**Kick-off: six-rotor crop sprayer**

Farm contractors ask us for a battery-powered hexacopter that sprays small, steep or wet fields where a tractor can't go. One person has to unload it, fill it, fly it and pack it away. We plan 300 a year.

**Targets**
- Carry 10 litres (10 kg) of spray liquid, filled from either side.
- Weigh 17 kg ready to fly, without liquid.
- Opposite motors stand 1,400 mm apart, the size our customers' flight settings are tuned for.
- Run from the packs our customers own: 44.4 V, 16 Ah, 152 x 190 x 68 mm, 4.2 kg. Changing one takes no tools.
- Hover fully loaded on 3.9 kW, for nine minutes a charge.
- Take 120 N of upward pull at each motor.
- Pack down by hand, without tools, to fit a 1.1 m square of load bed, and stand no taller than 650 mm.
- Empty a full tank within five minutes, in an even band from 2 m above the crop.

**Conditions**
It works outdoors in sun, dust and its own chemical mist, lands on rough ground, and is hosed down daily. Electronics, motors and wiring must live with that. A contractor should be able to change an arm, a motor or the pump with hand tools.

**Making it**
We have a general machine shop with sheet, tube and assembly work. Outside we use the trade's usual suppliers: plastics and rubber moulders, formers, foundries, composite shops, finishers, circuit-board houses and catalogue parts.

Please come back with a layout, the load cases behind it, and a plain verdict on every target above, including any that you miss.

**Design reasoning**

**What the brief fixes**

Six motors on a 1,400 mm circle stand 700 mm from the centre and from their neighbours, so a rotor must stay under 700 mm. Full weight should be 27 kg, or 4.5 kg a rotor, and control needs about twice that at peak. The structural case is 120 N up at one motor. Rigid arms would make the machine almost 1.5 m across, so they must fold.

**Liquid in the middle, battery above it**

Tank and pack side by side would be 432 mm wide and put the tank's centre 76 mm off the machine's. The trim would then shift by 98 N x 0.076 m = 7.5 N m as the tank empties. I stack them on the centre line instead: pump low between the skids, then tank, pack and body. The highest point, the blade pivot screws, is 578 mm up.

The tank is rotomoulded HDPE, which suits a hollow shape with two upturned spouts at 300 a year. Four M5 bolts hang it from brackets on the struts, and it slides out between the legs. Two straps and two side rails hold the pack.

**Getting inside 1.1 metres**

Arms that fold downward from a hinge 360 mm out would swing the nozzles, which hang 185 mm below the arm, to about 175 mm from the centre, inside the skids at 247 mm. Folding sideways keeps everything at its own height. Each arm turns 112° about a vertical pin 23.5 mm beside the tube, which leaves the motors 431 mm from the centre.

A one-piece propeller would still stick out 314 mm from there. So each rotor has two hinged blades, 278 mm long on pivots 36 mm out. Open, the rotor is 628 mm across and clears its neighbour by 72 mm. Stowed, the blades lie back along the arm.

**The fold under thrust**

At the joint, 120 N x 340 mm = 41 N m. The arm levers about the top edge of its butting faces, 20 mm above the middle of the hinge knuckle and 30 mm above the latch. If both pins share the pull, each takes 41,000 / 50 = 820 N. The 8 mm lock pin bears it in single shear at about 17 MPa. It also bends, because the fork holds its full diameter over only 3.8 mm above the latch.

A ramp on the tongue lifts the sprung lock pin as the arm swings home, and a taper on the pin draws out the play. Fork and tongue are milled from 6061: their bores, slots and butting faces must agree, and 1,800 of each a year suits milling.

**Arms and body**

The inner tube is 32 x 1.5 mm and the outer 30 x 1.5 mm. Where the inner one leaves its clamp, 120 N x 568 mm / 1,047 mm³ = 65 MPa. That is about a quarter of the yield of 6061-T6, and aluminium would take the clamp at one end and the cross holes at the fold more kindly. But it would weigh about 0.5 kg more over six arms, so the tubes are carbon, with most fibres lengthwise and some wound round. A glass skin keeps them off the aluminium parts, which carbon would otherwise corrode in the wet, and resin seals the cut ends and holes.

Each arm root sits in a split clamp sawn from an extruded profile, between two 3 mm plates 40 mm apart. The plates are routed phenolic laminate, which insulates under the power board. Vacuum-formed ASA shells with 3° of draft close the body.

**Rotor, motor and controller**

Loaded hover takes about 1.4 N m at 3,900 rpm. The motor is rated at 1.6 N m and peaks at 2.9 N m, so peak thrust is about twice hover thrust. It drives directly. The wound stator is bought, and stands 0.5 mm inside the magnets. Two 6900 bearings carry the shaft, with a clip against thrust and a wave washer for preload.

At 6,000 rpm each blade pulls at an estimated 2.3 kN. A steel sleeve seated in both hub and hub plate carries this in double shear, so the M5 screw only clamps. Blades are injection moulded in PA6-GF30 over bronze bushes: 1,800 of each hand a year justify the moulds.

Controllers in the body would send three phase leads through every fold. I put each under its motor, on a finned cover in the downwash, so only one 8 mm cable passes. The board comes off with its cover.

**Current and cable**

Full thrust draws about 45 A an arm, 270 A in all. The arm plugs are rated at 60 A and the main anti-spark plug at 300 A. Cables run inside the tubes. A coil in each outer tube gives 52 mm of slack, and the fold takes 41 mm. Each controller limits its own current, but that doesn't guard the cable before it, and a chafed one could burn. So each arm has a 60 A fuse, soldered under the power board; loaded to three quarters, it passes the 45 A. A blown one has to be unsoldered. How fast it clears a chafed cable, and landing on five rotors, are to be tested. The radio disarms the motors, and pulling the main plug isolates everything.

**Spray line**

Liquid leaves the sump through a strainer, flow meter and 5 L/min diaphragm pump. An 8 mm hose climbs a strut to a distributor, and 6 mm hoses run under four arms. The nozzle tips are indexed so that every fan lies across the line of flight.

**Legs**

Struts of 16 mm tube lean out 17.5° to skids 494 mm apart. Moulded tees join the tubes with cross bolts, so a bent tube can be changed without welding. There are four tees of each size, 1,200 a year.

**Building and mending it**

The leg frames come first, then tank and pump, then the lower plate with its shell. Arms are built with their motors and laid into their open clamps from above; caps, upper plate, electronics and canopy close over them. Nozzles, propellers and battery come last. To change an arm, the canopy, deck, upper plate and the arm's clamp cap come off. For a motor, the mount is unclamped, drawn off its tube and unplugged; with its cover off, four screws free the motor. The pump comes off on its own plate. Its two leads share a sealed plug on its back, and the flow meter's lead has another: the pump's 10 mm plug inside the body wouldn't pass the grommet's 5 mm hole.

**Verdict on the brief**

- 10 litres, filled from either side: the inside holds just over 10 litres, with little air above. To be tested on the first moulding.
- 17 kg without liquid: missed. My estimate is 18.2 kg, and would be 18.7 kg with aluminium arm tubes. The excess of 1.2 kg has to be worked out of the motor mounts, hinges, root clamps and legs.
- 1,400 mm between motors: met, 2 x 700 mm.
- Customers' pack, no tools: met at the nominal 152 mm, with 0.5 mm of play each side and two straps, once the pack's leads carry our main plug. Whether their packs stay under 153 mm as they swell, and give the 270 A of full thrust, is to be asked; wider ones need the rails moved out.
- 3.9 kW in hover: missed. At 28.2 kg each rotor lifts 46 N and moves air at 7.8 m/s, 2.2 kW for six. With about half the battery's power reaching the air, that is 4.2 kW. At 27 kg it would be 4.2 x (27 / 28.2)^1.5 = 3.93 kW, so losing the excess weight doesn't quite cure this, even if that half is right. More weight must go, or the blades must grow into the 72 mm between rotors; hover power is to be measured.
- Nine minutes: missed with a safe reserve. 4.2 kW x 0.15 h = 630 Wh of the pack's 710 Wh, which leaves about a minute before the machine falls. At 3.9 kW it takes 585 Wh and leaves just under two minutes; whether that is reserve enough is a question for the buyer. The flight controller has still to be set to land by itself on low charge, at a level to be tested. The model that follows doesn't have the lighter mounts, hinges, clamps and legs yet; these and the test of this landing hold up its release.
- 120 N at each motor: to be tested. The lock pin in shear has ample margin by calculation, 17 MPa against a shear yield of about 120 MPa; the lock pin's bending, the bonded sockets and the carbon tubes, which are clamped and cross-drilled, are unproven.
- 1.1 m square: met, at about 0.95 x 0.90 m with blades stowed. The arms block each other near the end, so the user swings all six past 90° before closing any fully.
- 650 mm high: met, 578 mm.
- Five minutes a tank: four size 015 nozzles pass 2.4 L/min at 3 bar, so 4.2 minutes. To be tested at the pump's real pressure.
- Even band: the nozzles are spaced 350, 700 and 350 mm across the flight line. The 110° fans overlap at 2 m, but the wide middle gap needs a spray test.
- Rough ground: the full weight on one skid bends the struts to about 65 MPa, a quarter of yield. Hard landings are to be tested.
- Mist, dust and hosing: seams, cable entries and controller bays are sealed, but the motors stay open to cooling air. To be tested.
- Sun: not shown. The tank, blades and tees need UV-stabilised grades, which the model doesn't name yet, and the heat in the closed body has to be worked out.
- One person: not shown. It weighs 18.2 kg, or 14 kg with the pack out, and is 0.95 m wide when folded, so unloading needs a trial.
- Hand-tool service: met for arm, motor and pump. The pump's plate comes off with four bolts, two hoses and the two sealed plugs, and the body stays shut.
- 300 a year: every process suits it; not costed.

Blade roots at full speed and controllers at peak current also need bench tests before flight.

design.py (build123d, millimetres) builds the pieces and their assembly, and ends with product, the parts list, where each made piece names the folder of its shop programs. Its other words: bodies: what moves as one, the first standing still; joins: how the copies of a body hold; joints: a tree, each at 0 in the pose drawn; stops: copies that meet at the end of a range; springs: their two ends; cables: drawn only; order: each copy with the way it comes from, and how far; show: about six seconds of the product at work; carries: the load of its use; yearly: how many are made in a year; spec: the ratings, loads, sizes and flows of such a product; drives: what moves each axis; tools: tool points with their payload; balances: it walks, flies, swims or balances. Part 1 of 4:

FILE: design.py
"""Six-rotor crop sprayer: 1400 mm wheelbase, 10 litre tank, sideways-folding arms."""

import math
from functools import cache

from build123d import *


# ---------------------------------------------------------------- sizes

# Layout
ARMS, ARM_STEP = range(6), 60
ARM_Z, FOLD_R, ROTOR_R = 505, 360, 700
SPRAY_ARMS = (0, 1, 2, 3)
HUB_POSE = (-8, -3, 9, 7, 1, 2)
STOW_POSE, TOE_IN = (-4, -2, 6, -2, 2, 0), 2
M3_CLEAR, M4_CLEAR, M5_CLEAR, M3_SINK = 3.4, 4.5, 5.5, 6.8
LEAD_IN, MOULD_DRAFT = 0.5, math.tan(math.radians(0.55))

# Body, about the point where the arms' axes meet. Outlines: lobe radius and half width, flat radius and half width
SHELL_PLAN, SHELL_WALL, SHELL_DRAFT, SHELL_GAP = (147, 32, 139.5, 36), 1.6, 3, 0.75
SKIRT_TOP, SHOULDER_TOP, SHOULDER_SCALE, SHELL_FLOOR = 27, 43, 0.72, -31
CROWN_BASE, CROWN_TOP, CROWN_EDGE = (31, 206, 234, 55), (65, 172, 200, 38), 14  # height, width, length, corner
NOTCH_D, SHELL_SCREW_Z, SEAL_WASHER_T = 44, 8, 1
SEAM_WEB, SEAM_LIP, SEAM_LAP, POST_RELIEF = 1.8, 1, 3.5, (12, 2, 1.3)  # the relief for the seal's inner lip: diameter, depth, height
GASKET_T, GASKET_W, GASKET_SUNK, GASKET_GRIP = 9, 6, 1.3, 0.2  # foam, squeezed to 6.4 between the shell's floor and the lower plate
BREATHER_AT, BREATHER_HOLE, BREATHER = (0, 60), 8, (16, 0.5)
PLATE_PLAN, PLATE_T, PLATE_GAP = (136, 28, 132, 34), 3, 40
PLATE_IN, PLATE_OUT = PLATE_GAP / 2, PLATE_GAP / 2 + PLATE_T
HATCH_D, PLATE_VENT_D, PLATE_VENT_R = 116, 24, 98
SADDLE_R, SADDLE_L, SADDLE_W, SADDLE_SLIT = 107, 50, 49, 0.8
SADDLE_SCREWS = [(x, y) for x in (-19, 19) for y in (-20.5, 20.5)]
PINCH_SCREWS, PINCH_HEAD_HOLE = [(0, y) for _, y in SADDLE_SCREWS[:2]], 8
SADDLE_VOID_D, SADDLE_VOID = 5, (13.5, 16)
POST_R, POST_BACK, POST_W = 126.5, 122, 10
POST_FACE = SHELL_PLAN[2] - SHELL_WALL
SPACER_H = 8
PDB_D, PDB_T, PDB_SOCKET_R = 112, 2.4, 38
PDB_Z = SPACER_H - PLATE_IN
PDB_SCREWS = [(x, y) for x in (-43, 43) for y in (-25, 25)]
PDB_FUSE, PDB_FUSE_R = (11, 7, 4), 30  # one for each arm, between the inlets and its socket
PDB_INLET_X, PDB_INLET_Y, PDB_AUX = (7, 15), 16, (7.5, -6)  # each x to both sides
PDB_LEAD_HOLE, XT60_PIN_Y, XT60_PIN_HOLE, XT30_PIN_X, XT30_PIN_HOLE = 4.5, 3.6, 2.7, 2.5, 1.9  # for 8 AWG leads, XT60PW and XT30PW sockets
XT60_SIGNAL_X, XT60_SIGNAL_SLOT = 3.65, (2, 1)  # the third pin of an XT60IPW
XT60, XT30 = (15.5, 8.2, 8, 7.5, 16), (10.2, 5.2, 6, 5.5, 13)  # width, height, body, nose, plug
DECK_SIZE, DECK_T, DECK_SLOT, DECK_SLOT_X = (140, 176), 2, (14, 64), 39
DECK_Z = PLATE_OUT + SPACER_H
DECK_SCREWS = [(x, y) for x in (-61, 61) for y in (-35, 35)]
FC_SIZE, FC_PAD_T = (48, 66, 18), 2
PMU_SIZE, PMU_AT = (50, 32, 14), (-30, 66)
RADIO_SIZE, RADIO_AT = (46, 28, 12), (30, -64)
BUS_SIZE, BUS_AT = (46, 32, 14), (32, 66)
GNSS_SIZE, GNSS_AT = (42, 36, 14), (-28, -68)
LAMP_SIZE, LAMP_Y = (24, 24, 7), -112
MAIN_SOCKET_Y, MAIN_SOCKET, MAIN_SCREW_X, MAIN_LEAD_X = 108, (44, 20), 28, (5.5, 12.5)  # QS12, with two leads on each pole
MAIN_NECK, MAIN_NOSE, MAIN_PLUG_L = 11, 12, 34
GROMMET_Y, GROMMET_HOLE, GROMMET_SQUEEZE = -76, 20, 0.7
GROMMET_LEADS = {"pump": (4, 1, 5), "command": (-1.5, 4.5, 3), "meter": (-4.5, 0.5, 3), "compass": (-2, -4.5, 3), "lamp": (3, -4.5, 2.5)}  # x, y, diameter
MANIFOLD_SCREW_Y, MANIFOLD_H, MANIFOLD_PORT_R, MANIFOLD_INLET, NUT_PLATE = 10, 18, 34, 30, (15, 34, 4)
ANTENNA_X, ANTENNA_Z, ANTENNA_D, ANTENNA_L, ANTENNA_HOLE = 15, -12, 8, 27, 6.5

# Arms
INNER_D, OUTER_D, TUBE_WALL = 32, 30, 1.5
SLEEVE_R, SLEEVE_L, SLEEVE_BIG, SLEEVE_SMALL, SLEEVE_SEAT, SLEEVE_PLAY = 150, 100, 48, 35, 8, 0.25
SEAL_D, SEAL_T, SEAL_IN, SEAL_OUT, SEAL_SQUEEZE = 54, 3, 10, 4, 0.8
CABLE_D, DRAIN_D, DRAIN_BACK = 8, 3.2, 45  # one sheathed cable in each arm; the outer tube drains in front of its clamp

# Fold joint, about the middle of its butting faces; x points outward
COLLAR_D, COLLAR_FLAT, COLLAR_PAD_W, COLLAR_END, SOCKET_FLOOR, GLUE_PLAY = 36, 39, 8, 38, 12, 0.15
BLOCK_L, FORK_L, BLOCK_W, BLOCK_H = 10, 14, 27, 40  # the fork's back wall stops the folded arm
CABLE_BORE, CABLE_CHAMFER, LAND_W, LAND_H = 22, 0.3, 24, 0.3
LINER_FLANGE, GUIDE_BORE, GRIP_SQUEEZE, GRIP_BACK = (26, 1.5), 18, 0.5, 6  # an XT60 plug passes the guide
GUIDE_FLANGE = (29.5, 1)  # the outer tube's end traps it on the socket's floor
PIN_Y, EAR_R, TONGUE_R, EAR_CORNER, SLOT_Y, SLOT_CORNER, LUG_ROOT = 23.5, 7, 6.7, 5, 15, 2.2, 2.6
KNUCKLE_H, KNUCKLE_PLAY = 18, 0.2
LATCH_Z, LATCH_H, LATCH_SLOT = -10, 8, 8.4
RAMP_ANGLE, RAMP_END, RAMP_Y, RAMP_PLAY = 22, 18, (17.5, 23), 0.3  # the latch's nose lifts the lock pin as the arm swings home
FOLD_RANGE = 112
COLLAR_BOLT_X, CROSS_BOLT_X, SOCKET_LEAD_IN = 25, 32.5, 0.4  # the screws' tips end flush with the tubes' bores
PIN_D, PIN_PLAY, PIN_FOOT_D, PIN_FOOT_Z, PIN_THREAD, PIN_END, TOMMY_D = 6, 0.03, 8, -26, 5, 29, 2.5
DISC_D, DISC_BORE, DISC_T, DISC_CONE = 12.5, 6.2, 0.7, 0.08  # DIN 2093 A 12.5, pressed to a quarter of its free cone
BUSH_D, BUSH_BORE, BUSH_L, BUSH_FLANGE, BUSH_PRESS = 8, 6.03, 7, (12, 1), 0.04  # pressing in closes the bore to 6
KNUCKLE_TOP = KNUCKLE_H / 2 + BUSH_FLANGE[1]
LOCK_D, LOCK_PLAY, LOCK_TIP, LOCK_SEAT, LOCK_LIFT = 8, 0.08, -12.2, -2, 7
LOCK_CONE, LOCK_TAPER = (7, 1.2), 2  # the taper draws the last half degree shut
LOCK_REAMED, LOCK_CHAMBER_D, LOCK_ROOF, LOCK_STOP_D, LOCK_STEM_D = 12, 7.8, 18, 5.5, 4
KNOB_D, KNOB_H, KNOB_PIN, KNOB_PIN_Z = 10, 9, (1.5, 6), 2.5
SPRING_D, SPRING_WIRE, SPRING_COILS, SPRING_FREE = 7.5, 0.9, 10, 27.5  # 15 N seated, 29 N lifted
INNER_START = SADDLE_R - SADDLE_L / 2
INNER_L = FOLD_R - SOCKET_FLOOR - INNER_START

# Motor mount, about the point where rotor axis and arm axis meet
MOUNT_D, MOUNT_H, MOUNT_NECK_W, MOUNT_NECK_X, MOUNT_END_X = 78, 36, 42, -44, -80
MOUNT_WELL_D, MOUNT_FLOOR, MOUNT_BAY_D, MOUNT_ROOF, BAY_LEAD_IN = 74, 14, 66, 8, 0.8
CLIP_WELL_D, CLIP_WELL_Z = 18.5, 9
INLET_W, INLET_ANGLES = 18, (-90, -45, 0, 45, 90)  # the rim's notches let air in and water out
CLAMP_W, CLAMP_SLIT, CLAMP_EAR, CAP_EAR, CAP_R, CAP_L = 54, 0.8, 8, 6, 19.5, 35.5
CLAMP_SCREWS = [(x, y) for x in (-72, -52) for y in (-22.5, 22.5)]
DOWEL, DOWEL_X, DOWEL_HOLE = (4, 5), -62, 4.1  # it sets the rotor's axis upright and keeps the mount on its tube
DOWEL_SEAT_D = 3.98  # a press fit for the ISO 2338 m6 dowel
PHASE_R, PHASE_STEP, PHASE_PIN, PHASE_HOLE_D, WIRE_SEAL = 25, 27, (4, -5), 5.5, (5.8, 3.8, 6)  # a pin's diameter and the height of its tip
PHASE_SOCKET, PHASE_TAIL_HOLE = (5.5, 11), 3.75
ESC_D, ESC_T, ESC_SCREW_R, ESC_SEAT, ESC_BOSS_D, ESC_TAP_DEPTH = 64, 2, 28, 8.5, 7, 6  # its seat stands so high on the cover
ESC_Z, ESC_SOCKET_X = ESC_SEAT - MOUNT_H / 2, -14
ESC_PAD, ESC_PAD_X, ESC_PAD_T, ESC_PAD_FITTED = (14, 52), 8.5, 1.5, 1.2  # behind the transistors
LEAD_HOLE_D, LEAD_HOLE_Z, BOOT_L, BOOT_GRIP = 20, ESC_Z + ESC_T + XT60[1] / 2, 10, (14, 12)
COVER_T, COVER_RIM, COVER_SCREW_R, COVER_BOSS, COVER_CORNER = 1.5, 3, 36, (18, 20), 3.2
COVER_RING, COVER_GROOVE = (62, 2), (62.8, 2.7)
FIN_D, FIN_H, FIN_GAP, FIN_PITCH, FIN_GAPS = 64, 5, 4, 5.5, 10
ROD_D, ROD_L, ROD_PLAY, ROD_DEPTH, ROD_BOLT = 12, 120, 0.1, 14, 8  # a cross bolt clocks each end
OUTER_SEAT = SOCKET_FLOOR + GUIDE_FLANGE[1]
OUTER_START = FOLD_R + OUTER_SEAT
OUTER_L = ROTOR_R + MOUNT_NECK_X - OUTER_START

# Motor
BEARING_BORE, BEARING_D, BEARING_W = 10, 22, 6  # 6900
JOURNAL_D, BEARING_SEAT_D = 9.99, 21.99  # g6 and M7: the shaft slides in; lip, spacer and mount shut the outer rings in
WAVE_WASHER, WAVE_GAP = (13.6, 10.2, 0.2), 0.7  # outside, bore, strip; pressed from 1.15 to the gap, it preloads both bearings against the shaft's clip
CARRIER_Z, CARRIER_D, CARRIER_LIP, CARRIER_SCREW_R, MOTOR_SCREW_L = 12.5, 39, (19, 1.5), 16, 12
STATOR_Z, STATOR_H, STATOR_D, STATOR_BORE, SLOTS, POLES = 22, 15, 62, 28, 24, 28
STATOR_TOP = STATOR_Z + STATOR_H
BEARING_TOP = STATOR_TOP - CARRIER_LIP[1]
BELL_FOOT = BEARING_TOP + WAVE_GAP
SPACER_L = BEARING_TOP - CARRIER_Z - 2 * BEARING_W
BELL_D, BELL_TOP, RING_BORE, RING_Z, MAGNET_T = 72, 44, 68, 19, 2.5
BELL_RIM, BELL_DISC, BELL_PAD, BELL_BOSS_D = 5, 4, (38, 5.5), 13.5
FAN_SLOTS, FAN_SLOT_W, FAN_R, FAN_ROOF = 12, 10, 26, 2
SHAFT_END, SHAFT_HEAD, SHAFT_CLIP, SHAFT_GROOVE, SHAFT_PRESS = 9.5, (12, 2), (8, 16, 1), (8, 1.05), 0.03

# Propeller
PIVOT_R, PIVOT_D, HUB_W, HUB_H, HUB_FOOT_T, HUB_LUG_D = 36, 5, 16, 10, 3, 9
HUB_SCREWS = [(x, y) for x in (-11.5, 11.5) for y in (-9.5, 9.5)]
HUB_SLOT, HUB_SLOT_Y, HUB_EYE_D, HUB_PLATE_T = (16, 6), 18, 5, 4
BLADE_STOP, STOP_BACK, STOP_H = 106, 17, 9  # each blade swings so many degrees either way from open
ROOT_D, ROOT_T, ROOT_DRAFT, BLADE_EDGE = 24, 9, 1, 0.8
ROOT_BOSS_D, ROOT_RIM, ROOT_WEB = 14, 2.5, 4  # cored from both faces; 2.3 kN at 6000 rpm are 23 MPa beside the bush
SHANK_L, SHANK_END = 12, (24, 7, -9, 3)  # where it sinks into the blade: from the pivot, both edges, thickness
BLADE_BUSH_D, BLADE_BUSH_GROOVE = 10, (9.2, 2)
PIVOT_SEAT_D, PIVOT_PLAY, PIVOT_SLEEVE_BORE, HUB_SEAT, PLATE_SEAT = 8, 0.03, 5.2, 2.5, 2
SHIM, DRAG_WASHER = (20, 8.2, 1), (16, 8.2, 0.6, 0.2)  # DIN 2093 B 16, pressed from a cone of 0.45 to 0.2: 300 N
HUB_TOP = BELL_TOP + HUB_H
BLADE_Z = HUB_TOP + SHIM[2] + ROOT_T / 2
DRAG_Z = BLADE_Z + ROOT_T / 2 + SHIM[2]
HUB_PLATE_Z = DRAG_Z + sum(DRAG_WASHER[2:])
# from the pivot, leading edge, trailing edge, pitch angle, thickness
BLADE_ROWS = [(6, 8, -8, 0, 3.8), (16, 10, -13, 4, 4.4), (30, 11, -22, 11, 4.8), (46, 12, -32, 16, 4.6), (66, 13, -37, 17, 4.4), (92, 13, -35, 14, 4),
              (124, 13, -31, 11.5, 3.7), (162, 12, -26, 9.5, 3.3), (200, 12, -20, 8, 2.9), (240, 11, -14, 7, 2.4), (278, 9, -9, 6, 1.8)]
BLADE_CAMBER, BLADE_TIP_SWEEP = 0.04, 3

# Landing gear; lengths "up" run along a strut from the skid's axis
SKID_X, SKID_Z, SKID_D, SKID_L, LEAN = 247, 14, 18, 408, 17.5
STRUT_D, STRUT_Y, BRACE_D, BRACE_UP, BAR_D, BAR_Y = 16, 54, 14, 94, 14, 18
FOAM_D, FOAM_L = 28, 128
TEE_WALL, TEE_PLAY, TEE_FLOOR, TEE_BOSS_D = 3, 0.2, 2.5, 8
END_GAP = 0.5  # the cross bolts place each sawn tube, clear of its socket's floor
# run tube, run length, socket tube, socket end, socket bolts
SKID_TEE = (SKID_D, 28, STRUT_D, 36, (26,))
BRACE_TEE = (STRUT_D, 26, BRACE_D, 25, (19,))
BAR_TEE = (BRACE_D, 21, BAR_D, 36, (18, 30))
COS, SIN = math.cos(math.radians(LEAN)), math.sin(math.radians(LEAN))
SEAT_W, SEAT_ROOF, SEAT_DEPTH, SEAT_REACH, SEAT_SCREW_X = 22, 17, 28, 26, (81, 100)
SEAT_UP = (ARM_Z - PLATE_OUT - SKID_Z) / COS
STRUT_START, STRUT_END = SKID_D / 2 + TEE_FLOOR + END_GAP, SEAT_UP - SEAT_ROOF - END_GAP
BRACE_L = 2 * (STRUT_Y - STRUT_D / 2 - TEE_FLOOR - END_GAP)
BAR_X, BAR_Z = SKID_X - BRACE_UP * SIN, SKID_Z + BRACE_UP * COS
BAR_L = 2 * (BAR_X - BRACE_D / 2 - TEE_FLOOR - END_GAP)

# Tank, in the product's own frame
TANK_W, TANK_L, TANK_TOP, TANK_CORNER, TANK_EDGE, TANK_WALL, TANK_DRAFT = 280, 304, 335, 16, 12, 2.8, 1.5
TANK_LEDGE, TANK_BOTTOM, FUNNEL_TOP, FUNNEL_BOTTOM = 210, 168, (188, 262), (140, 190)  # 10 litres and air above them
BAY_W, BAY_DEPTH = 128, 8
SPOUT_D, SPOUT_Y, SPOUT_Z, SPOUT_X, SPOUT_BEND = 48, -126, 308, 197, 32
SPOUT_TOP, SPOUT_BLEND, POCKET_EDGE = 344, 3, 5
NECK_D, NECK_PITCH, NECK_L, NECK_BORE, NECK_HOLE, NECK_FLANGE, NECK_RELIEF = 42, 2, 18, 30, 34, (44, 2), (39, 3)
NECK_TOP, SUMP_Z = SPOUT_TOP + NECK_L, TANK_BOTTOM - NECK_L
CAP_D, CAP_H, CAP_TOP_T, CAP_GASKET_T, CAP_RIBS = 50, 18, 2.5, 1.5, 24
VENT_D, CAP_CORE_D, CAP_GROOVE, CAP_GASKET_D = 5, 39.2, (44, 4), 44.2  # the gasket snaps into the groove behind the thread
HANGER_X, HANGER_Z, HANGER_HOLE, HANGER_POCKET = 118, 298, 13, 32
TANK_BUSH_D, TANK_BUSH_FLANGE = 10, (22, 2)
TRAY_SIZE, TRAY_T, TRAY_EAR, STRAP_SLOT = (176, 212), 3, 20, (26, 5)
TRAY_TOP = TANK_TOP + TRAY_T
BRACKET_H, BRACKET_LUG, BRACKET_BOLT = 24, 11, 13
BRACKET_UP = (TRAY_TOP - SKID_Z) / COS
BATTERY_SIZE, STRAP_X, STRAP_W, STRAP_T = (152, 190, 68), 36, 20, 1.5
RAIL, RAIL_PLAY, RAIL_SCREW_Y, RAIL_TAP_DEPTH = (10, 150, 12), 0.5, (-55, 0, 55), 8.5
RAIL_X = (BATTERY_SIZE[0] + RAIL[0]) / 2 + RAIL_PLAY

# Pump and its plate
PUMP_X, PUMP_AXIS, PORT_Y, PORT_OUT = 122, 23, 46, 50
PUMP_PLATE, PUMP_PLATE_T = (24, 152, -34, 64), 2  # x from, x to, y from, y to
PUMP_Z = BAR_Z + BAR_D / 2 + PUMP_PLATE_T
PUMP_SCREWS = [(x, y) for x in (-15, 15) for y in (0, 46)]
PUMP_PLATE_BOLTS = [(x, y) for x in (36, 86) for y in (-BAR_Y, BAR_Y)]
METER_X, METER_SCREW_Y = 46, 10
SEALED_PLUG, PUMP_PLUG_W, METER_PLUG_W = (9, 10, 4), 16, 12  # thickness, length and nose; two widths, so that they can't be swapped
COMPASS_X, COMPASS_SIZE = -120, (26, 50, 12)  # on the cross bars, 240 from the pump and 380 from the arms' cables
HOSE_D, MAIN_HOSE_D, TIE_W, TIE_T = 6, 8, 3.6, 1
TIE_R, TIE_UP = (290, 440, 580), (240, 410)  # along the arms and up the struts
SLACK_R, SLACK_START, SLACK_PITCH, SLACK_TURNS = 9, 412, 74, 2.75  # each cable's self-retracting coil gives 52, and the fold takes 41


# ---------------------------------------------------------------- helpers

def polar(r, angle, across=0):
    a = math.radians(angle)
    return r * math.cos(a) - across * math.sin(a), r * math.sin(a) + across * math.cos(a)


def ring_of(r, count, start=0):
    return [polar(r, start + 360 * k / count) for k in range(count)]


def half_section(points):
    """The (radius, height) outline of a round piece."""
    with BuildSketch(Plane.XZ) as sketch:
        Polygon(*points, align=None)
    return sketch.sketch


def rods(points, d, start, end, plane=Plane.XY, mode=Mode.ADD):
    """Cylinders square to the plane, from start to end along its normal."""
    with Locations(*[plane.offset((start + end) / 2).location * Pos(*p) for p in points]):
        Cylinder(d / 2, abs(end - start), mode=mode)


def holes(points, d, start, end, plane=Plane.XY):
    rods(points, d, start, end, plane, Mode.SUBTRACT)


def sinks(points, d, z, way, plane=Plane.XY):
    """90 degree countersinks, d across at z, that narrow toward way."""
    with Locations(*[plane.offset(z).location * Pos(*p) * Rot(0 if way > 0 else 180, 0, 0) for p in points]):
        Cone(d / 2, d / 2 - 2, 2, align=(Align.CENTER, Align.CENTER, Align.MIN), mode=Mode.SUBTRACT)


def block(x0, x1, y0, y1, z0, z1, mode=Mode.ADD):
    with Locations(((x0 + x1) / 2, (y0 + y1) / 2, (z0 + z1) / 2)):
        Box(abs(x1 - x0), abs(y1 - y0), abs(z1 - z0), mode=mode)


def pad(width, length, corner, z, at=(0, 0)):
    with BuildSketch(Plane.XY.offset(z)) as sketch:
        with Locations(at):
            RectangleRounded(width, length, corner)
    return sketch.sketch


def lobed(plan, z, inset=0.0, size=1.0, corner=8):
    """The body's outline: a lobe at each arm and a flat between them, drawn in by inset."""
    lobe_r, lobe_w, flat_r, flat_w = plan
    step = math.atan2(polar(lobe_r, -30, lobe_w)[0] - flat_r, -polar(lobe_r, -30, lobe_w)[1] - flat_w)
    lobe_w -= inset * math.tan((math.radians(30) + step) / 2)
    flat_w += inset * math.tan(step / 2)
    points = [polar(size * (r - inset), ARM_STEP * k + turn, size * w) for k in ARMS
              for r, turn, w in ((lobe_r, 0, -lobe_w), (lobe_r, 0, lobe_w), (flat_r, 30, -flat_w), (flat_r, 30, flat_w))]
    with BuildSketch(Plane.XY.offset(z)) as sketch:
        Polygon(*points, align=None)
        fillet(sketch.vertices().sort_by_distance((0, 0, 0))[12:], max(corner - inset, 1.5))
    return sketch.sketch


ORIGIN = [(0, 0)]
ACROSS = Plane(origin=(0, 0, 0), x_dir=(0, 0, 1), z_dir=(0, 1, 0))  # its normal is +y, its points are (z, x)
DRAFT = math.tan(math.radians(SHELL_DRAFT))


def on_skirt(angle, z, across=0):
    """A place on a flat of the shell's outside, with its z square to the wall."""
    return Rot(0, 0, angle) * Pos(SHELL_PLAN[2] - abs(z) * DRAFT, across, z) * Rot(0, 90 - math.copysign(SHELL_DRAFT, z), 0)


def round_the_arms(points, r=0, turn=0):
    return [polar(r + x, ARM_STEP * k + turn, y) for k in ARMS for x, y in points]


SEAT_SCREWS = [(sx * x, y) for sx in (1, -1) for y in (-STRUT_Y, STRUT_Y) for x in SEAT_SCREW_X]
SEAT_X = SKID_X - SEAT_UP * SIN
SEAT_WINDOWS = [(sx * (SEAT_X - 6), y) for sx in (1, -1) for y in (-STRUT_Y, STRUT_Y)]
SEAT_WINDOW, PLUG_WINDOW = (43, 25), (47, 23)
MAIN_SCREWS = [(x, MAIN_SOCKET_Y) for x in (-MAIN_SCREW_X, MAIN_SCREW_X)]
MANIFOLD_SCREWS = [(0, y) for y in (-MANIFOLD_SCREW_Y, MANIFOLD_SCREW_Y)]
HANGERS = [(x, y) for x in (HANGER_X, -HANGER_X) for y in (-STRUT_Y, STRUT_Y)]
CARRIER_SCREWS, ESC_SCREWS, COVER_SCREWS = ring_of(CARRIER_SCREW_R, 4), ring_of(ESC_SCREW_R, 4, 45), ring_of(COVER_SCREW_R, 4, 45)
PHASE_HOLES = [polar(PHASE_R, k * PHASE_STEP) for k in (-1, 0, 1)]
PDB_INLETS, PDB_INLET_L = [(side * sum(PDB_INLET_X) / 2, PDB_INLET_Y) for side in (1, -1)], PDB_INLET_X[1] - PDB_INLET_X[0] + PDB_LEAD_HOLE
RAIL_SCREWS = [(x, y) for x in (-RAIL_X, RAIL_X) for y in RAIL_SCREW_Y]
COMPASS_BOLTS = [(COMPASS_X, y) for y in (-BAR_Y, BAR_Y)]
PIVOTS = [(0, PIVOT_R), (0, -PIVOT_R)]
METER_SCREWS = [(METER_X, PORT_Y + y) for y in (-METER_SCREW_Y, METER_SCREW_Y)]
CANOPY_SCREWS = [on_skirt(ARM_STEP * k + 30, SHELL_SCREW_Z) for k in ARMS]
SHELL_SCREWS = [on_skirt(ARM_STEP * k + 30, -SHELL_SCREW_Z) for k in ARMS]
ANTENNAS = [on_skirt(270, ANTENNA_Z, x) for x in (-ANTENNA_X, ANTENNA_X)]


# ---------------------------------------------------------------- body

@cache
def canopy_form(wall, start):
    """The canopy as a solid, less wall all round."""
    edge = SKIRT_TOP * DRAFT
    with BuildPart() as form:
        loft([lobed(SHELL_PLAN, start, wall + start * DRAFT), lobed(SHELL_PLAN, SKIRT_TOP - 0.2 * wall, edge + wall),
              lobed(SHELL_PLAN, SKIRT_TOP + 3 - 0.65 * wall, edge + 1.3 + 0.8 * wall), lobed(SHELL_PLAN, SKIRT_TOP + 4.5 - 0.9 * wall, edge + 3.6 + 0.4 * wall),
              lobed(SHELL_PLAN, SHOULDER_TOP - wall, size=SHOULDER_SCALE)], ruled=True)
        with BuildPart() as crown:
            z, width, length, corner = CROWN_BASE
            lean = math.atan2(corner - CROWN_TOP[3], CROWN_TOP[0] - z)
            inset = wall / math.cos(lean) - wall * math.tan(lean)
            extrude(pad(width - 2 * inset, length - 2 * inset, corner - inset, z - wall), CROWN_TOP[0] - z, taper=math.degrees(lean))
            fillet(crown.faces().sort_by(Axis.Z)[-1].edges(), CROWN_EDGE - wall)
    return form.part


@cache
def tray_form(wall, start):
    """The lower shell as a solid, less wall all round."""
    edge = (-SHELL_FLOOR - 3) * DRAFT
    with BuildPart() as form:
        loft([lobed(SHELL_PLAN, -start, wall + start * DRAFT), lobed(SHELL_PLAN, SHELL_FLOOR + 3 + 0.2 * wall, edge + wall),
              lobed(SHELL_PLAN, SHELL_FLOOR + 0.9 + 0.7 * wall, edge + 0.9 + 0.7 * wall), lobed(SHELL_PLAN, SHELL_FLOOR + wall, edge + 3 + 0.2 * wall)], ruled=True)
    return form.part


def arm_notches():
    for k in ARMS:
        holes(ORIGIN, NOTCH_D, SHELL_PLAN[0] - 10, SHELL_PLAN[0] + 5, Plane.YZ.rotated((0, 0, ARM_STEP * k)))


def make_canopy():
    with BuildPart() as canopy:
        add(canopy_form(0, SHELL_GAP))
        add(canopy_form(SHELL_WALL, -2), mode=Mode.SUBTRACT)
        arm_notches()
        with Locations(*CANOPY_SCREWS):
            Cylinder(M3_CLEAR / 2, 6, mode=Mode.SUBTRACT)
    return canopy.part


def make_lower_shell():
    with BuildPart() as shell:
        add(tray_form(0, SHELL_GAP))
        add(tray_form(SHELL_WALL, -2), mode=Mode.SUBTRACT)
        arm_notches()
        with Locations(*SHELL_SCREWS):
            Cylinder(M3_CLEAR / 2, 6, mode=Mode.SUBTRACT)
        with Locations(*ANTENNAS):
            Cylinder(ANTENNA_HOLE / 2, 6, mode=Mode.SUBTRACT)
        with BuildSketch(Plane.XY.offset(SHELL_FLOOR - 1)):  # openings in the floor
            with Locations(*SEAT_WINDOWS):
                RectangleRounded(*SEAT_WINDOW, 3.5)
            with Locations((0, MAIN_SOCKET_Y)):
                RectangleRounded(*PLUG_WINDOW, 3.5)
            with Locations((0, GROMMET_Y)):
                Circle(GROMMET_HOLE / 2)
            with Locations(BREATHER_AT):
                Circle(BREATHER_HOLE / 2)
            with Locations(*MANIFOLD_SCREWS):
                Circle(M3_CLEAR / 2)
        extrude(amount=SHELL_WALL + 3, mode=Mode.SUBTRACT)
    return shell.part


def make_seam_seal():
    """Runs from one arm's seal to the next. The shells' rims squeeze its web; one lip laps the lower shell outside, and one stands up inside the canopy."""
    web, inside, reach = SEAM_WEB / 2, SHELL_WALL + SEAM_LIP, 2 * SHELL_PLAN[0]
    with BuildPart() as seal:
        for low, high, outer, inner in ((-SEAM_LAP, -web, -SEAM_LIP, 0), (-web, web, -SEAM_LIP, inside), (web, SEAM_LAP, SHELL_WALL, inside)):
            with BuildSketch(Plane.XY.offset(low)):
                add(lobed(SHELL_PLAN, 0, outer))
                add(lobed(SHELL_PLAN, 0, inner), mode=Mode.SUBTRACT)
                Polygon((0, 0), (reach, 0), polar(reach, ARM_STEP), align=None, mode=Mode.INTERSECT)
            extrude(amount=high - low)
        arm_notches()
        for turn in (0, ARM_STEP):
            holes(ORIGIN, SEAL_D, SHELL_PLAN[0], reach, Plane.YZ.rotated((0, 0, turn)))
    return seal.part


def make_leg_gasket():
    """Hugs a leg seat, and shuts its window in the shell's floor."""
    with BuildPart() as gasket:
        with BuildSketch():
            with Locations(SEAT_WINDOWS[1]):
                RectangleRounded(SEAT_WINDOW[0] + 2 * GASKET_W, SEAT_WINDOW[1] + 2 * GASKET_W, GASKET_W)
            add(lobed(SHELL_PLAN, 0, SHELL_WALL + 2.5), mode=Mode.INTERSECT)
            with Locations((SEAT_X - SEAT_REACH + GASKET_GRIP, STRUT_Y)):
                Rectangle(SEAT_REACH + SEAT_W / 2 / COS, SEAT_W - 2 * GASKET_GRIP, align=(Align.MIN, Align.CENTER), mode=Mode.SUBTRACT)
        extrude(amount=GASKET_T)
    return gasket.part


def make_socket_gasket():
    with BuildPart() as gasket:
        with BuildSketch():
            RectangleRounded(PLUG_WINDOW[0] + 2 * GASKET_W, PLUG_WINDOW[1] + 2 * GASKET_W, GASKET_W)
            RectangleRounded(MAIN_SOCKET[0] - 2 * GASKET_GRIP, MAIN_SOCKET[1] - 2 * GASKET_GRIP, 2.5, mode=Mode.SUBTRACT)
        extrude(amount=GASKET_T)
    return gasket.part


def make_lower_plate():
    with BuildPart() as plate:
        extrude(lobed(PLATE_PLAN, 0), PLATE_T)
        holes(round_the_arms(SADDLE_SCREWS, SADDLE_R) + ring_of(POST_R, 6, 30) + PDB_SCREWS + MAIN_SCREWS, M3_CLEAR, 0, PLATE_T)
        sinks(ring_of(POST_R, 6, 30) + MAIN_SCREWS, M3_SINK, 0, 1)
        holes(SEAT_SCREWS, M4_CLEAR, 0, PLATE_T)
        holes([(0, GROMMET_Y)], GROMMET_HOLE, 0, PLATE_T)
        extrude(pad(MAIN_SOCKET[0] + 0.6, MAIN_SOCKET[1] + 0.6, 2.2, 0, (0, MAIN_SOCKET_Y)), PLATE_T, mode=Mode.SUBTRACT)
    return plate.part


def make_upper_plate():
    with BuildPart() as plate:
        extrude(lobed(PLATE_PLAN, 0), PLATE_T)
        holes(round_the_arms(SADDLE_SCREWS + ORIGIN, SADDLE_R) + ring_of(POST_R, 6, 30) + DECK_SCREWS, M3_CLEAR, 0, PLATE_T)
        holes(round_the_arms(PINCH_SCREWS, SADDLE_R), PINCH_HEAD_HOLE, 0, PLATE_T)
        holes(ORIGIN, HATCH_D, 0, PLATE_T)
        holes(ring_of(PLATE_VENT_R, 6, 30), PLATE_VENT_D, 0, PLATE_T)
    return plate.part


def make_deck():
    with BuildPart() as deck:
        with BuildSketch():
            RectangleRounded(*DECK_SIZE, 16)
            with Locations((-DECK_SLOT_X, 0), (DECK_SLOT_X, 0)):
                SlotOverall(DECK_SLOT[1], DECK_SLOT[0], rotation=90, mode=Mode.SUBTRACT)
        extrude(amount=DECK_T)
        holes(DECK_SCREWS, M3_CLEAR, 0, DECK_T)
    return deck.part


def root_clamp_section():
    with BuildSketch(Plane.YZ) as section:
        with Locations((0, (PLATE_IN + SADDLE_SLIT / 2) / 2)):
            RectangleRounded(SADDLE_W, PLATE_IN - SADDLE_SLIT / 2, 1)
        Circle(INNER_D / 2, mode=Mode.SUBTRACT)
        with Locations(SADDLE_VOID, (-SADDLE_VOID[0], SADDLE_VOID[1])):
            Circle(SADDLE_VOID_D / 2, mode=Mode.SUBTRACT)
    return section.sketch


def make_root_saddle():
    with BuildPart() as saddle:
        extrude(root_clamp_section(), SADDLE_L / 2, both=True)
        holes(SADDLE_SCREWS, 3, 0, PLATE_IN)  # M3
        holes(PINCH_SCREWS, 4, 0, PLATE_IN)  # M4
    return saddle.part


def make_root_cap():
    with BuildPart() as cap:
        extrude(root_clamp_section(), SADDLE_L / 2, both=True)
        holes(SADDLE_SCREWS + ORIGIN, 3, 0, PLATE_IN)  # M3; the middle one takes the limit screw
        holes(PINCH_SCREWS, M4_CLEAR, 0, PLATE_IN)
    return cap.part


POST_HOLE = 10
POST_SIDE_HOLES = [on_skirt(0, z) * Pos(0, 0, -SHELL_WALL) for z in (-SHELL_SCREW_Z, SHELL_SCREW_Z)]


def make_shell_post():
    """Spaces the plates, and carries both shells on faces that follow their draft."""
    with BuildPart() as post:
        with BuildSketch(Plane.XZ):
            end = POST_FACE - PLATE_IN * DRAFT
            Polygon((POST_BACK, -PLATE_IN), (end, -PLATE_IN), (POST_FACE, 0), (end, PLATE_IN), (POST_BACK, PLATE_IN), align=None)
            d, depth, height = POST_RELIEF
            with Locations((POST_FACE - depth + d / 2, height)):
                Circle(d / 2, mode=Mode.SUBTRACT)
        extrude(amount=POST_W / 2, both=True)
        for z in (-PLATE_IN, PLATE_IN):
            holes([(POST_R, 0)], 3, z, z - math.copysign(POST_HOLE - 1, z))  # M3
        with Locations(*POST_SIDE_HOLES):
            Cylinder(1.5, 40, mode=Mode.SUBTRACT)  # M3
    return post.part


def make_power_board():
    with BuildPart() as board:
        rods(ORIGIN, PDB_D, 0, PDB_T)
        holes(PDB_SCREWS, 3.2, 0, PDB_T)
        with BuildSketch():  # a plated slot takes both leads of a pole
            with Locations(*PDB_INLETS):
                SlotOverall(PDB_INLET_L, PDB_LEAD_HOLE)
        extrude(amount=PDB_T, mode=Mode.SUBTRACT)
        holes(round_the_arms([(0, -XT60_PIN_Y), (0, XT60_PIN_Y)], PDB_SOCKET_R), XT60_PIN_HOLE, 0, PDB_T)
        holes([(side * PDB_AUX[0] + x, PDB_AUX[1]) for side in (1, -1) for x in (-XT30_PIN_X, XT30_PIN_X)], XT30_PIN_HOLE, 0, PDB_T)
    return board.part


# ---------------------------------------------------------------- arms

def tube(d, length):
    """A round tube along x from 0."""
    rods(ORIGIN, d, 0, length, Plane.YZ)
    holes(ORIGIN, d - 2 * TUBE_WALL, 0, length, Plane.YZ)


INNER_LIMIT_X, INNER_BOLT_X = SADDLE_R - INNER_START, FOLD_R - COLLAR_BOLT_X - INNER_START
OUTER_BOLT_X, OUTER_CROSS_X = COLLAR_BOLT_X - OUTER_SEAT, CROSS_BOLT_X - OUTER_SEAT
OUTER_DOWEL_X, OUTER_DRAIN_X = OUTER_L + DOWEL_X - MOUNT_NECK_X, OUTER_L - DRAIN_BACK
TUBE_HOLE = 3.2


def make_inner_tube():
    with BuildPart() as arm:
        tube(INNER_D, INNER_L)
        holes([(INNER_LIMIT_X, 0)], TUBE_HOLE, 0, INNER_D)
        holes([(INNER_BOLT_X, 0)], TUBE_HOLE, -INNER_D, INNER_D)
    return arm.part


def make_outer_tube():
    with BuildPart() as arm:
        tube(OUTER_D, OUTER_L)
        holes([(OUTER_BOLT_X, 0)], TUBE_HOLE, -OUTER_D, OUTER_D)
        holes([(0, OUTER_CROSS_X)], TUBE_HOLE, -OUTER_D, OUTER_D, ACROSS)
        holes([(OUTER_DOWEL_X, 0)], DOWEL_HOLE, -OUTER_D, 0)
        holes([(OUTER_DRAIN_X, 0)], DRAIN_D, -OUTER_D, 0)
    return arm.part


def make_root_sleeve():
    """The flared fairing between shell and arm; z points outward."""
    big, small, seat = SLEEVE_BIG / 2, SLEEVE_SMALL / 2, (INNER_D + SLEEVE_PLAY) / 2
    waist = small + 0.32 * (big - small)
    with BuildPart() as sleeve:
        with BuildSketch(Plane.XZ):
            with BuildLine():
                ThreePointArc((big, 0), (waist, SLEEVE_L / 2), (small, SLEEVE_L))
                Polyline((small, SLEEVE_L), (seat, SLEEVE_L), (seat + 0.1, SLEEVE_L - SLEEVE_SEAT))
                ThreePointArc((seat + 0.1, SLEEVE_L - SLEEVE_SEAT), (waist - 1.8, SLEEVE_L / 2), (NOTCH_D / 2, 0))
                Line((NOTCH_D / 2, 0), (big, 0))
            make_face()
        revolve(axis=Axis.Z)
    return sleeve.part


def make_arm_seal():
    """Squeezed between the tube and the notches of both shells; it also centres the sleeve. z points outward."""
    bore, seat = INNER_D / 2 - SEAL_SQUEEZE, NOTCH_D / 2
    grip = seat + SEAL_SQUEEZE
    with BuildPart() as seal:
        revolve(half_section([(bore, -SEAL_IN), (grip - LEAD_IN, -SEAL_IN), (grip, LEAD_IN - SEAL_IN), (grip, -SEAL_T), (SEAL_D / 2, -SEAL_T), (SEAL_D / 2, 0), (seat, 0),
                              (seat - LEAD_IN, SEAL_OUT), (bore, SEAL_OUT)]), Axis.Z)
    return seal.part


FORK_SCREWS = [Pos(-COLLAR_BOLT_X, 0, 0) * Rot(turn, 0, 0) * Pos(0, 0, COLLAR_FLAT / 2) for turn in (0, 180)]
TONGUE_SCREWS = [Pos(x, 0, 0) * Rot(turn, 0, 0) * Pos(0, 0, COLLAR_FLAT / 2) for x, turns in ((COLLAR_BOLT_X, (0, 180)), (CROSS_BOLT_X, (90, 270))) for turn in turns]


def collar(way, tube_d, screws):
    """The socket of a hinge half, with a tapped pad for each of the screws that pin its tube."""
    r, flat, half = COLLAR_D / 2, COLLAR_FLAT / 2, COLLAR_PAD_W / 2
    tangent = math.degrees(math.atan2(half, flat) + math.acos(r / math.hypot(half, flat)))
    with BuildSketch(Plane.YZ.offset(way * BLOCK_L), mode=Mode.PRIVATE) as section:
        Circle(r)
        with PolarLocations(0, len(screws), 90):
            Polygon((0, 0), polar(r, -tangent), (flat, -half), (flat, half), polar(r, tangent), align=None)
    extrude(section.sketch, COLLAR_END - BLOCK_L, dir=(way, 0, 0))
    holes(ORIGIN, tube_d + GLUE_PLAY, way * SOCKET_FLOOR, way * COLLAR_END, Plane.YZ)
    sinks(ORIGIN, tube_d + GLUE_PLAY + 2 * SOCKET_LEAD_IN, way * COLLAR_END, -way, Plane.YZ)
    holes(ORIGIN, CABLE_BORE, 0, way * SOCKET_FLOOR, Plane.YZ)
    sinks(ORIGIN, CABLE_BORE + 2 * CABLE_CHAMFER, 0, way, Plane.YZ)
    with Locations(*screws):
        Cylinder(1.5, r, mode=Mode.SUBTRACT)  # M3


def ear_plan(r, tip, back):
    """Both lugs of a hinge half seen from above: round about their pins on the side of tip."""
    with BuildSketch() as plan:
        for side in (1, -1):
            with BuildLine():
                inner, outer = side * (PIN_Y - r), side * (PIN_Y + r)
                Polyline((tip * (r - EAR_CORNER), inner), (back, inner), (back, outer), (0, outer))
                TangentArc((0, outer), (tip * r, side * PIN_Y), tangent=(tip, 0))
                Line((tip * r, side * PIN_Y), (tip * r, inner + side * EAR_CORNER))
                TangentArc((tip * r, inner + side * EAR_CORNER), (tip * (r - EAR_CORNER), inner), tangent=(0, -side))
            make_face()
    return plan.sketch


def make_hinge_fork():
    with BuildPart() as fork:
        block(-FORK_L, -LAND_H, -PIN_Y - EAR_R, PIN_Y + EAR_R, -BLOCK_H / 2, BLOCK_H / 2)
        block(-FORK_L, 0, -LAND_W / 2, LAND_W / 2, -BLOCK_H / 2, BLOCK_H / 2)  # the land that the tongue butts on
        extrude(ear_plan(EAR_R, 1, -FORK_L), BLOCK_H / 2, both=True)
        with BuildSketch(Plane.YZ.offset(-EAR_R)):
            with Locations((2 * SLOT_Y, -KNUCKLE_PLAY / 2)):  # the pin draws the knuckle up against the upper ear
                RectangleRounded(2 * SLOT_Y, 2 * KNUCKLE_TOP + KNUCKLE_PLAY, SLOT_CORNER)
            with Locations((-2 * SLOT_Y, LATCH_Z)):
                RectangleRounded(2 * SLOT_Y, LATCH_SLOT, SLOT_CORNER)
        extrude(amount=2 * EAR_R, mode=Mode.SUBTRACT)
        block(-FORK_L, 0, -PIN_Y - EAR_R, RAMP_PLAY - RAMP_Y[0], LATCH_Z - LATCH_SLOT / 2, LATCH_Z + LATCH_SLOT / 2, Mode.SUBTRACT)  # the way of the latch's nose
        collar(-1, INNER_D, FORK_SCREWS)
        holes([(0, PIN_Y)], PIN_D, 0, BLOCK_H / 2)
        holes([(0, PIN_Y)], PIN_FOOT_D, -BLOCK_H / 2, 0)
        holes([(0, -PIN_Y)], LOCK_D, -BLOCK_H / 2, LOCK_REAMED)
        holes([(0, -PIN_Y)], LOCK_CHAMBER_D, 0, LOCK_ROOF)
        holes([(0, -PIN_Y)], LOCK_STEM_D + 0.2, 0, BLOCK_H / 2)
    return fork.part


RAMP_TOP = (-LOCK_D / 2, LATCH_Z + LATCH_H / 2)  # x and z
RAMP_FOOT = (-RAMP_END, RAMP_TOP[1] - (RAMP_END + RAMP_TOP[0]) * math.tan(math.radians(RAMP_ANGLE)))


def make_hinge_tongue():
    # the knuckle's flat meets the back of the fork's slot when the arm is folded
    stop = [polar(EAR_R, 180 - FOLD_RANGE, -along) for along in (1.5, 12)]
    with BuildPart() as tongue:
        with BuildSketch(Plane.YZ.offset(-RAMP_END)) as section:
            Rectangle(BLOCK_W, BLOCK_H)
            with Locations((PIN_Y, 0)):
                Rectangle(PIN_Y, KNUCKLE_H)
            with Locations((-PIN_Y, LATCH_Z)):
                Rectangle(PIN_Y, LATCH_H)
            fillet([v for v in section.vertices() if abs(abs(v.X) - BLOCK_W / 2) < 0.01 and abs(v.Y) < BLOCK_H / 2 - 1], LUG_ROOT)
        extrude(amount=RAMP_END + BLOCK_L)
        with BuildSketch():
            add(ear_plan(TONGUE_R, -1, 1))
            Polygon((0, -PIN_Y - TONGUE_R), (stop[1][0], -PIN_Y - TONGUE_R), *[(x, PIN_Y + y) for x, y in stop[::-1]], (0, PIN_Y + TONGUE_R), align=None)
            x, y = polar(TONGUE_R, 247)
            Polygon((0, -RAMP_Y[0]), (-RAMP_END, -RAMP_Y[0]), (-RAMP_END, -RAMP_Y[1]), (x, y - PIN_Y), (0, -PIN_Y), align=None)
            Polygon((0, 0), (-RAMP_END, 0), (-RAMP_END, -RAMP_Y[0]), (0, -RAMP_Y[0]), align=None, mode=Mode.SUBTRACT)
        extrude(amount=BLOCK_H, both=True, mode=Mode.INTERSECT)
        with BuildSketch(Plane.XZ):
            Polygon(RAMP_FOOT, RAMP_TOP, (-RAMP_END, RAMP_TOP[1]), align=None)
        extrude(amount=PIN_Y + TONGUE_R, mode=Mode.SUBTRACT)
        collar(1, OUTER_D, TONGUE_SCREWS)
        holes([(0, PIN_Y)], BUSH_D, -KNUCKLE_H / 2, KNUCKLE_H / 2)
        holes([(0, -PIN_Y)], LOCK_D, LATCH_Z - LATCH_H / 2, LATCH_Z + LATCH_H / 2)
    return tongue.part


def round_piece(points):
    with BuildPart() as piece:
        revolve(half_section(points), Axis.Z)
    return piece.part


PIN_R, PIN_FOOT_R, PIN_SHANK_Z, PIN_RELIEF = (PIN_D - PIN_PLAY) / 2, (PIN_FOOT_D - PIN_PLAY) / 2, BLOCK_H / 2 + 0.6, (3.9, 1.2)
HINGE_PIN = [(0, PIN_FOOT_Z), (PIN_FOOT_R - LEAD_IN, PIN_FOOT_Z), (PIN_FOOT_R, PIN_FOOT_Z + LEAD_IN), (PIN_FOOT_R, -KNUCKLE_TOP), (PIN_R, -KNUCKLE_TOP), (PIN_R, PIN_SHANK_Z - LEAD_IN),
             (PIN_THREAD / 2, PIN_SHANK_Z), (PIN_RELIEF[0] / 2, PIN_SHANK_Z), (PIN_RELIEF[0] / 2, PIN_SHANK_Z + PIN_RELIEF[1]), (PIN_THREAD / 2, PIN_SHANK_Z + PIN_RELIEF[1]),
             (PIN_THREAD / 2, PIN_END - LEAD_IN), (PIN_THREAD / 2 - LEAD_IN, PIN_END), (0, PIN_END)]
TOMMY_Z = (PIN_FOOT_Z - BLOCK_H / 2) / 2
BUSH_R = (BUSH_D + BUSH_PRESS) / 2
HINGE_BUSH = [(BUSH_BORE / 2, -BUSH_L), (BUSH_R - 0.3, -BUSH_L), (BUSH_R, LEAD_IN - BUSH_L), (BUSH_R, 0), (BUSH_FLANGE[0] / 2, 0), (BUSH_FLANGE[0] / 2, BUSH_FLANGE[1]), (BUSH_BORE / 2, BUSH_FLANGE[1])]
LOCK_R, LOCK_STEM_R, LOCK_END = (LOCK_D - LOCK_PLAY) / 2, (LOCK_STEM_D - PIN_PLAY) / 2, BLOCK_H / 2 + KNOB_H
LOCK_PIN = [(0, LOCK_TIP), (LEAD_IN, LOCK_TIP), (LOCK_CONE[0] / 2, LOCK_TIP + LOCK_CONE[1]), (LOCK_R, LOCK_TIP + LOCK_CONE[1] + LOCK_TAPER), (LOCK_R, LOCK_SEAT), (LOCK_STOP_D / 2, LOCK_SEAT),
            (LOCK_STOP_D / 2, LOCK_ROOF - LOCK_LIFT), (LOCK_STEM_R, LOCK_ROOF - LOCK_LIFT), (LOCK_STEM_R, LOCK_END - LEAD_IN), (LOCK_STEM_R - LEAD_IN, LOCK_END), (0, LOCK_END)]
LOCK_KNOB = [(LOCK_STEM_D / 2, 0), (KNOB_D / 2 - 1.5, 0), (KNOB_D / 2 - 1.5, KNOB_H - 4.5), (KNOB_D / 2, KNOB_H - 3), (KNOB_D / 2, KNOB_H), (LOCK_STEM_D / 2, KNOB_H)]


def make_hinge_pin():
    """Its nut and disc spring draw its shoulder up against the knuckle, whose drag keeps the arm where it is put."""
    with BuildPart() as pin:
        revolve(half_section(HINGE_PIN), Axis.Z)
        holes([(TOMMY_Z, 0)], TOMMY_D, -PIN_FOOT_D, PIN_FOOT_D, ACROSS)  # a tommy bar holds it while the nut is set
    return pin.part


def make_hinge_bush():
    return round_piece(HINGE_BUSH)


def make_lock_pin():
    with BuildPart() as pin:
        revolve(half_section(LOCK_PIN), Axis.Z)
        holes([(BLOCK_H / 2 + KNOB_PIN_Z, 0)], KNOB_PIN[0], -LOCK_D, LOCK_D, ACROSS)
    return pin.part


def make_lock_knob():
    """A spring pin through its waist keeps it on the stem."""
    with BuildPart() as knob:
        revolve(half_section(LOCK_KNOB), Axis.Z)
        holes([(KNOB_PIN_Z, 0)], KNOB_PIN[0], -KNOB_D, KNOB_D, ACROSS)
    return knob.part


def ring_piece(outer, bore, height):
    with BuildPart() as ring:
        rods(ORIGIN, outer, 0, height)
        holes(ORIGIN, bore, 0, height)
    return ring.part


def make_lock_spring():
    return ring_piece(SPRING_D, SPRING_D - 2 * SPRING_WIRE, LOCK_ROOF - LOCK_SEAT)


def make_fold_grommet():
    """Grips the cable in the fork and shuts the inner tube; z = 0 lies on the socket's floor, and z points to the joint. It is slit to go over the cable."""
    r, bore, end = CABLE_BORE / 2 + GRIP_SQUEEZE, CABLE_D / 2, SOCKET_FLOOR - 0.1
    rim, back = LINER_FLANGE[0] / 2, -LINER_FLANGE[1]
    return round_piece([(bore, back), (rim, back), (rim, 0), (r, 0), (r, end - 1), (r - 0.6, end), (bore + 3, end), (bore + 1, end - 2), (bore, SOCKET_FLOOR - GRIP_BACK)])


# ---------------------------------------------------------------- motor

def clamp_section(r, ear):
    """Half of the split clamp round the outer tube, lying above its axis."""
    with BuildSketch(Plane.YZ) as section:
        Circle(r)
        Rectangle(CLAMP_W, 2 * ear)
        fillet([v for v in section.vertices() if abs(v.X) < r and abs(v.Y) > 1], 1 if ear == CAP_EAR else 4.5)
        Circle(OUTER_D / 2, mode=Mode.SUBTRACT)
        with Locations((0, CLAMP_SLIT / 2)):
            Rectangle(2 * CLAMP_W, CLAMP_W, align=(Align.CENTER, Align.MAX), mode=Mode.SUBTRACT)
    return section.sketch

def make_motor_mount():
    top, flare = MOUNT_H / 2, polar(MOUNT_D / 2, 120)
    with BuildPart() as mount:
        with BuildSketch():
            Circle(MOUNT_D / 2)
            Polygon((MOUNT_NECK_X, MOUNT_NECK_W / 2), (MOUNT_NECK_X, -MOUNT_NECK_W / 2), (flare[0], -flare[1]), flare, align=None)
        extrude(amount=top, both=True)
        extrude(clamp_section(top, CLAMP_EAR).rotate(Axis.X, 180).translate((MOUNT_NECK_X, 0, 0)), MOUNT_NECK_X - MOUNT_END_X, dir=(-1, 0, 0))
        block(MOUNT_NECK_X, 0, -CLAMP_W / 2, CLAMP_W / 2, -CLAMP_EAR, -CLAMP_SLIT / 2)  # the clamp's ears run on into the neck
        holes(ORIGIN, MOUNT_WELL_D, MOUNT_FLOOR, top)
        with Locations(*[Rot(0, 0, turn) for turn in INLET_ANGLES]):
            block(0, MOUNT_D, -INLET_W / 2, INLET_W / 2, MOUNT_FLOOR, top, Mode.SUBTRACT)
        holes(ORIGIN, CARRIER_D + 0.05, CARRIER_Z, top)
        holes(ORIGIN, CLIP_WELL_D, CLIP_WELL_Z, top)
        holes(ORIGIN, MOUNT_BAY_D, -top, MOUNT_ROOF)
        sinks(ORIGIN, MOUNT_BAY_D + 2 * BAY_LEAD_IN, -top, 1)
        holes([(0, LEAD_HOLE_Z)], LEAD_HOLE_D, MOUNT_NECK_X, -MOUNT_BAY_D / 2 + 3, Plane.YZ)
        sinks([(0, LEAD_HOLE_Z)], LEAD_HOLE_D + 2 * CABLE_CHAMFER, MOUNT_NECK_X, 1, Plane.YZ)
        holes([(DOWEL_X, 0)], DOWEL_SEAT_D, -top, 0)
        holes(CARRIER_SCREWS, M3_CLEAR, MOUNT_ROOF, top)
        holes(PHASE_HOLES, PHASE_HOLE_D, MOUNT_ROOF, top)
        holes(COVER_SCREWS, 3, -top, 8 - top)  # M3
        holes(CLAMP_SCREWS, 3, -top, 0)  # M3
    return mount.part


BOOT_POCKET_Z = ESC_SOCKET_X - XT60[2] - XT60[4] - MOUNT_NECK_X


def make_cable_grommet():
    """The boot of the plug that feeds a controller: it shuts the bay, and its tail is the grip. z points into the bay."""
    r, tail = LEAD_HOLE_D / 2 + GRIP_SQUEEZE, BOOT_GRIP[0] / 2
    with BuildPart() as grommet:
        revolve(half_section([(CABLE_D / 2, -BOOT_GRIP[1]), (tail - 0.5, -BOOT_GRIP[1]), (tail, 0), (r, 0), (r - 0.1, BOOT_L - 1), (r - 0.8, BOOT_L), (CABLE_D / 2, BOOT_L)]), Axis.Z)
        extrude(keyed(XT60[0], XT60[1] - 0.2, BOOT_POCKET_Z).rotate(Axis((0, 0, 0), (1, 1, 1)), -120), BOOT_L, mode=Mode.SUBTRACT)
    return grommet.part


def make_clamp_cap():
    with BuildPart() as cap:
        extrude(clamp_section(CAP_R, CAP_EAR), CAP_L)
        holes([(x - MOUNT_END_X, y) for x, y in CLAMP_SCREWS], M3_CLEAR, 0, CAP_EAR + 1)
    return cap.part


def make_controller_board():
    with BuildPart() as board:
        rods(ORIGIN, ESC_D, 0, ESC_T)
        holes(ESC_SCREWS, 3.2, 0, ESC_T)
        holes(PHASE_HOLES, PHASE_TAIL_HOLE, 0, ESC_T)
        holes([(ESC_SOCKET_X, y) for y in (-XT60_PIN_Y, XT60_PIN_Y)], XT60_PIN_HOLE, 0, ESC_T)
        with BuildSketch():
            with Locations((ESC_SOCKET_X - XT60_SIGNAL_X, 0)):
                SlotOverall(*XT60_SIGNAL_SLOT, rotation=90)
        extrude(amount=ESC_T, mode=Mode.SUBTRACT)
    return board.part


def make_thermal_pad():
    with BuildPart() as sheet:
        extrude(pad(*ESC_PAD, 3, 0), ESC_PAD_T)
    return sheet.part


COVER_R, COVER_GROOVE_Z, COVER_TOP = (MOUNT_BAY_D - 0.1) / 2, 1, ESC_SEAT - ESC_PAD_FITTED
FIN_TIP, FIN_END, ROD_TOP = -COVER_T - FIN_H, (COVER_BOSS[0] + FIN_GAP) / 2 + 1, ROD_DEPTH - COVER_BOSS[1]
FIN_GAP_Y = [(k - (FIN_GAPS - 1) / 2) * FIN_PITCH for k in range(FIN_GAPS)]
MOUNT_COVER = [(0, ROD_TOP), ((ROD_D + ROD_PLAY) / 2, ROD_TOP), ((ROD_D + ROD_PLAY) / 2, LEAD_IN - COVER_BOSS[1]), ((ROD_D + ROD_PLAY) / 2 + LEAD_IN, -COVER_BOSS[1]),
               (COVER_BOSS[0] / 2 - LEAD_IN, -COVER_BOSS[1]), (COVER_BOSS[0] / 2, LEAD_IN - COVER_BOSS[1]), (COVER_BOSS[0] / 2, FIN_TIP), (FIN_D / 2, FIN_TIP), (FIN_D / 2, -COVER_T),
               (MOUNT_D / 2, -COVER_T), (MOUNT_D / 2, 0), (COVER_R, 0), (COVER_R, COVER_GROOVE_Z), (COVER_GROOVE[0] / 2, COVER_GROOVE_Z),
               (COVER_GROOVE[0] / 2, COVER_GROOVE_Z + COVER_GROOVE[1]), (COVER_R, COVER_GROOVE_Z + COVER_GROOVE[1]), (COVER_R, COVER_TOP - LEAD_IN), (COVER_R - LEAD_IN, COVER_TOP), (0, COVER_TOP)]


def cover_pockets():
    """On either side of the ridge that takes the transistors' heat: room for the small parts, and for the tails of the phase sockets."""
    r, boss_y = COVER_R - COVER_RIM, ESC_SCREWS[0][1]
    with BuildSketch() as logic:
        Circle(r)
        with Locations((ESC_PAD_X - ESC_PAD[0] / 2, 0)):
            Rectangle(2 * r, 2 * r, align=(Align.MIN, Align.CENTER), mode=Mode.SUBTRACT)
        with Locations(*ESC_SCREWS):
            Circle(ESC_BOSS_D / 2, mode=Mode.SUBTRACT)
        fillet([v for v in logic.vertices() if math.hypot(v.X, v.Y) > r - 0.01 and abs(v.Y) > 1], COVER_CORNER)
    with BuildSketch() as tails:
        Circle(r)
        with Locations((ESC_PAD_X + ESC_PAD[0] / 2, 0)):
            Rectangle(r, 2 * boss_y - ESC_BOSS_D, align=(Align.MIN, Align.CENTER), mode=Mode.INTERSECT)
        fillet([v for v in tails.vertices() if abs(v.Y) > 1], COVER_CORNER)
    return [logic.sketch, tails.sketch]


def make_mount_cover():
    """It carries the controller and is its heat sink, so that the board comes off with it."""
    with BuildPart() as cover:
        revolve(half_section(MOUNT_COVER), Axis.Z)
        for pocket in cover_pockets():
            extrude(pocket, COVER_TOP, mode=Mode.SUBTRACT)
        rods(ESC_SCREWS, ESC_BOSS_D, COVER_TOP, ESC_SEAT)
        holes(ESC_SCREWS, 3, ESC_SEAT - ESC_TAP_DEPTH, ESC_SEAT)  # M3, blind
        with BuildSketch(Plane.XY.offset(FIN_TIP)):
            for y in FIN_GAP_Y:
                if abs(y) > FIN_END:
                    with Locations((0, y)):
                        Rectangle(MOUNT_D, FIN_GAP)
                else:  # these end at the boss
                    with Locations(*[(side * (FIN_END + FIN_D / 2), y) for side in (1, -1)]):
                        SlotCenterToCenter(FIN_D, FIN_GAP)
        extrude(amount=FIN_H, mode=Mode.SUBTRACT)
        holes(COVER_SCREWS, M3_CLEAR, -COVER_T, 0)
        holes([(ROD_TOP - ROD_BOLT, 0)], TUBE_HOLE, -COVER_BOSS[0], COVER_BOSS[0], ACROSS)
    return cover.part


ROD_HOLES = [(x, 90, TUBE_HOLE) for x in (ROD_BOLT, ROD_L - ROD_BOLT)]


def make_nozzle_rod():
    return gear_tube(ROD_D, ROD_L, ROD_HOLES)


HUB_R = (STATOR_BORE - 0.04) / 2
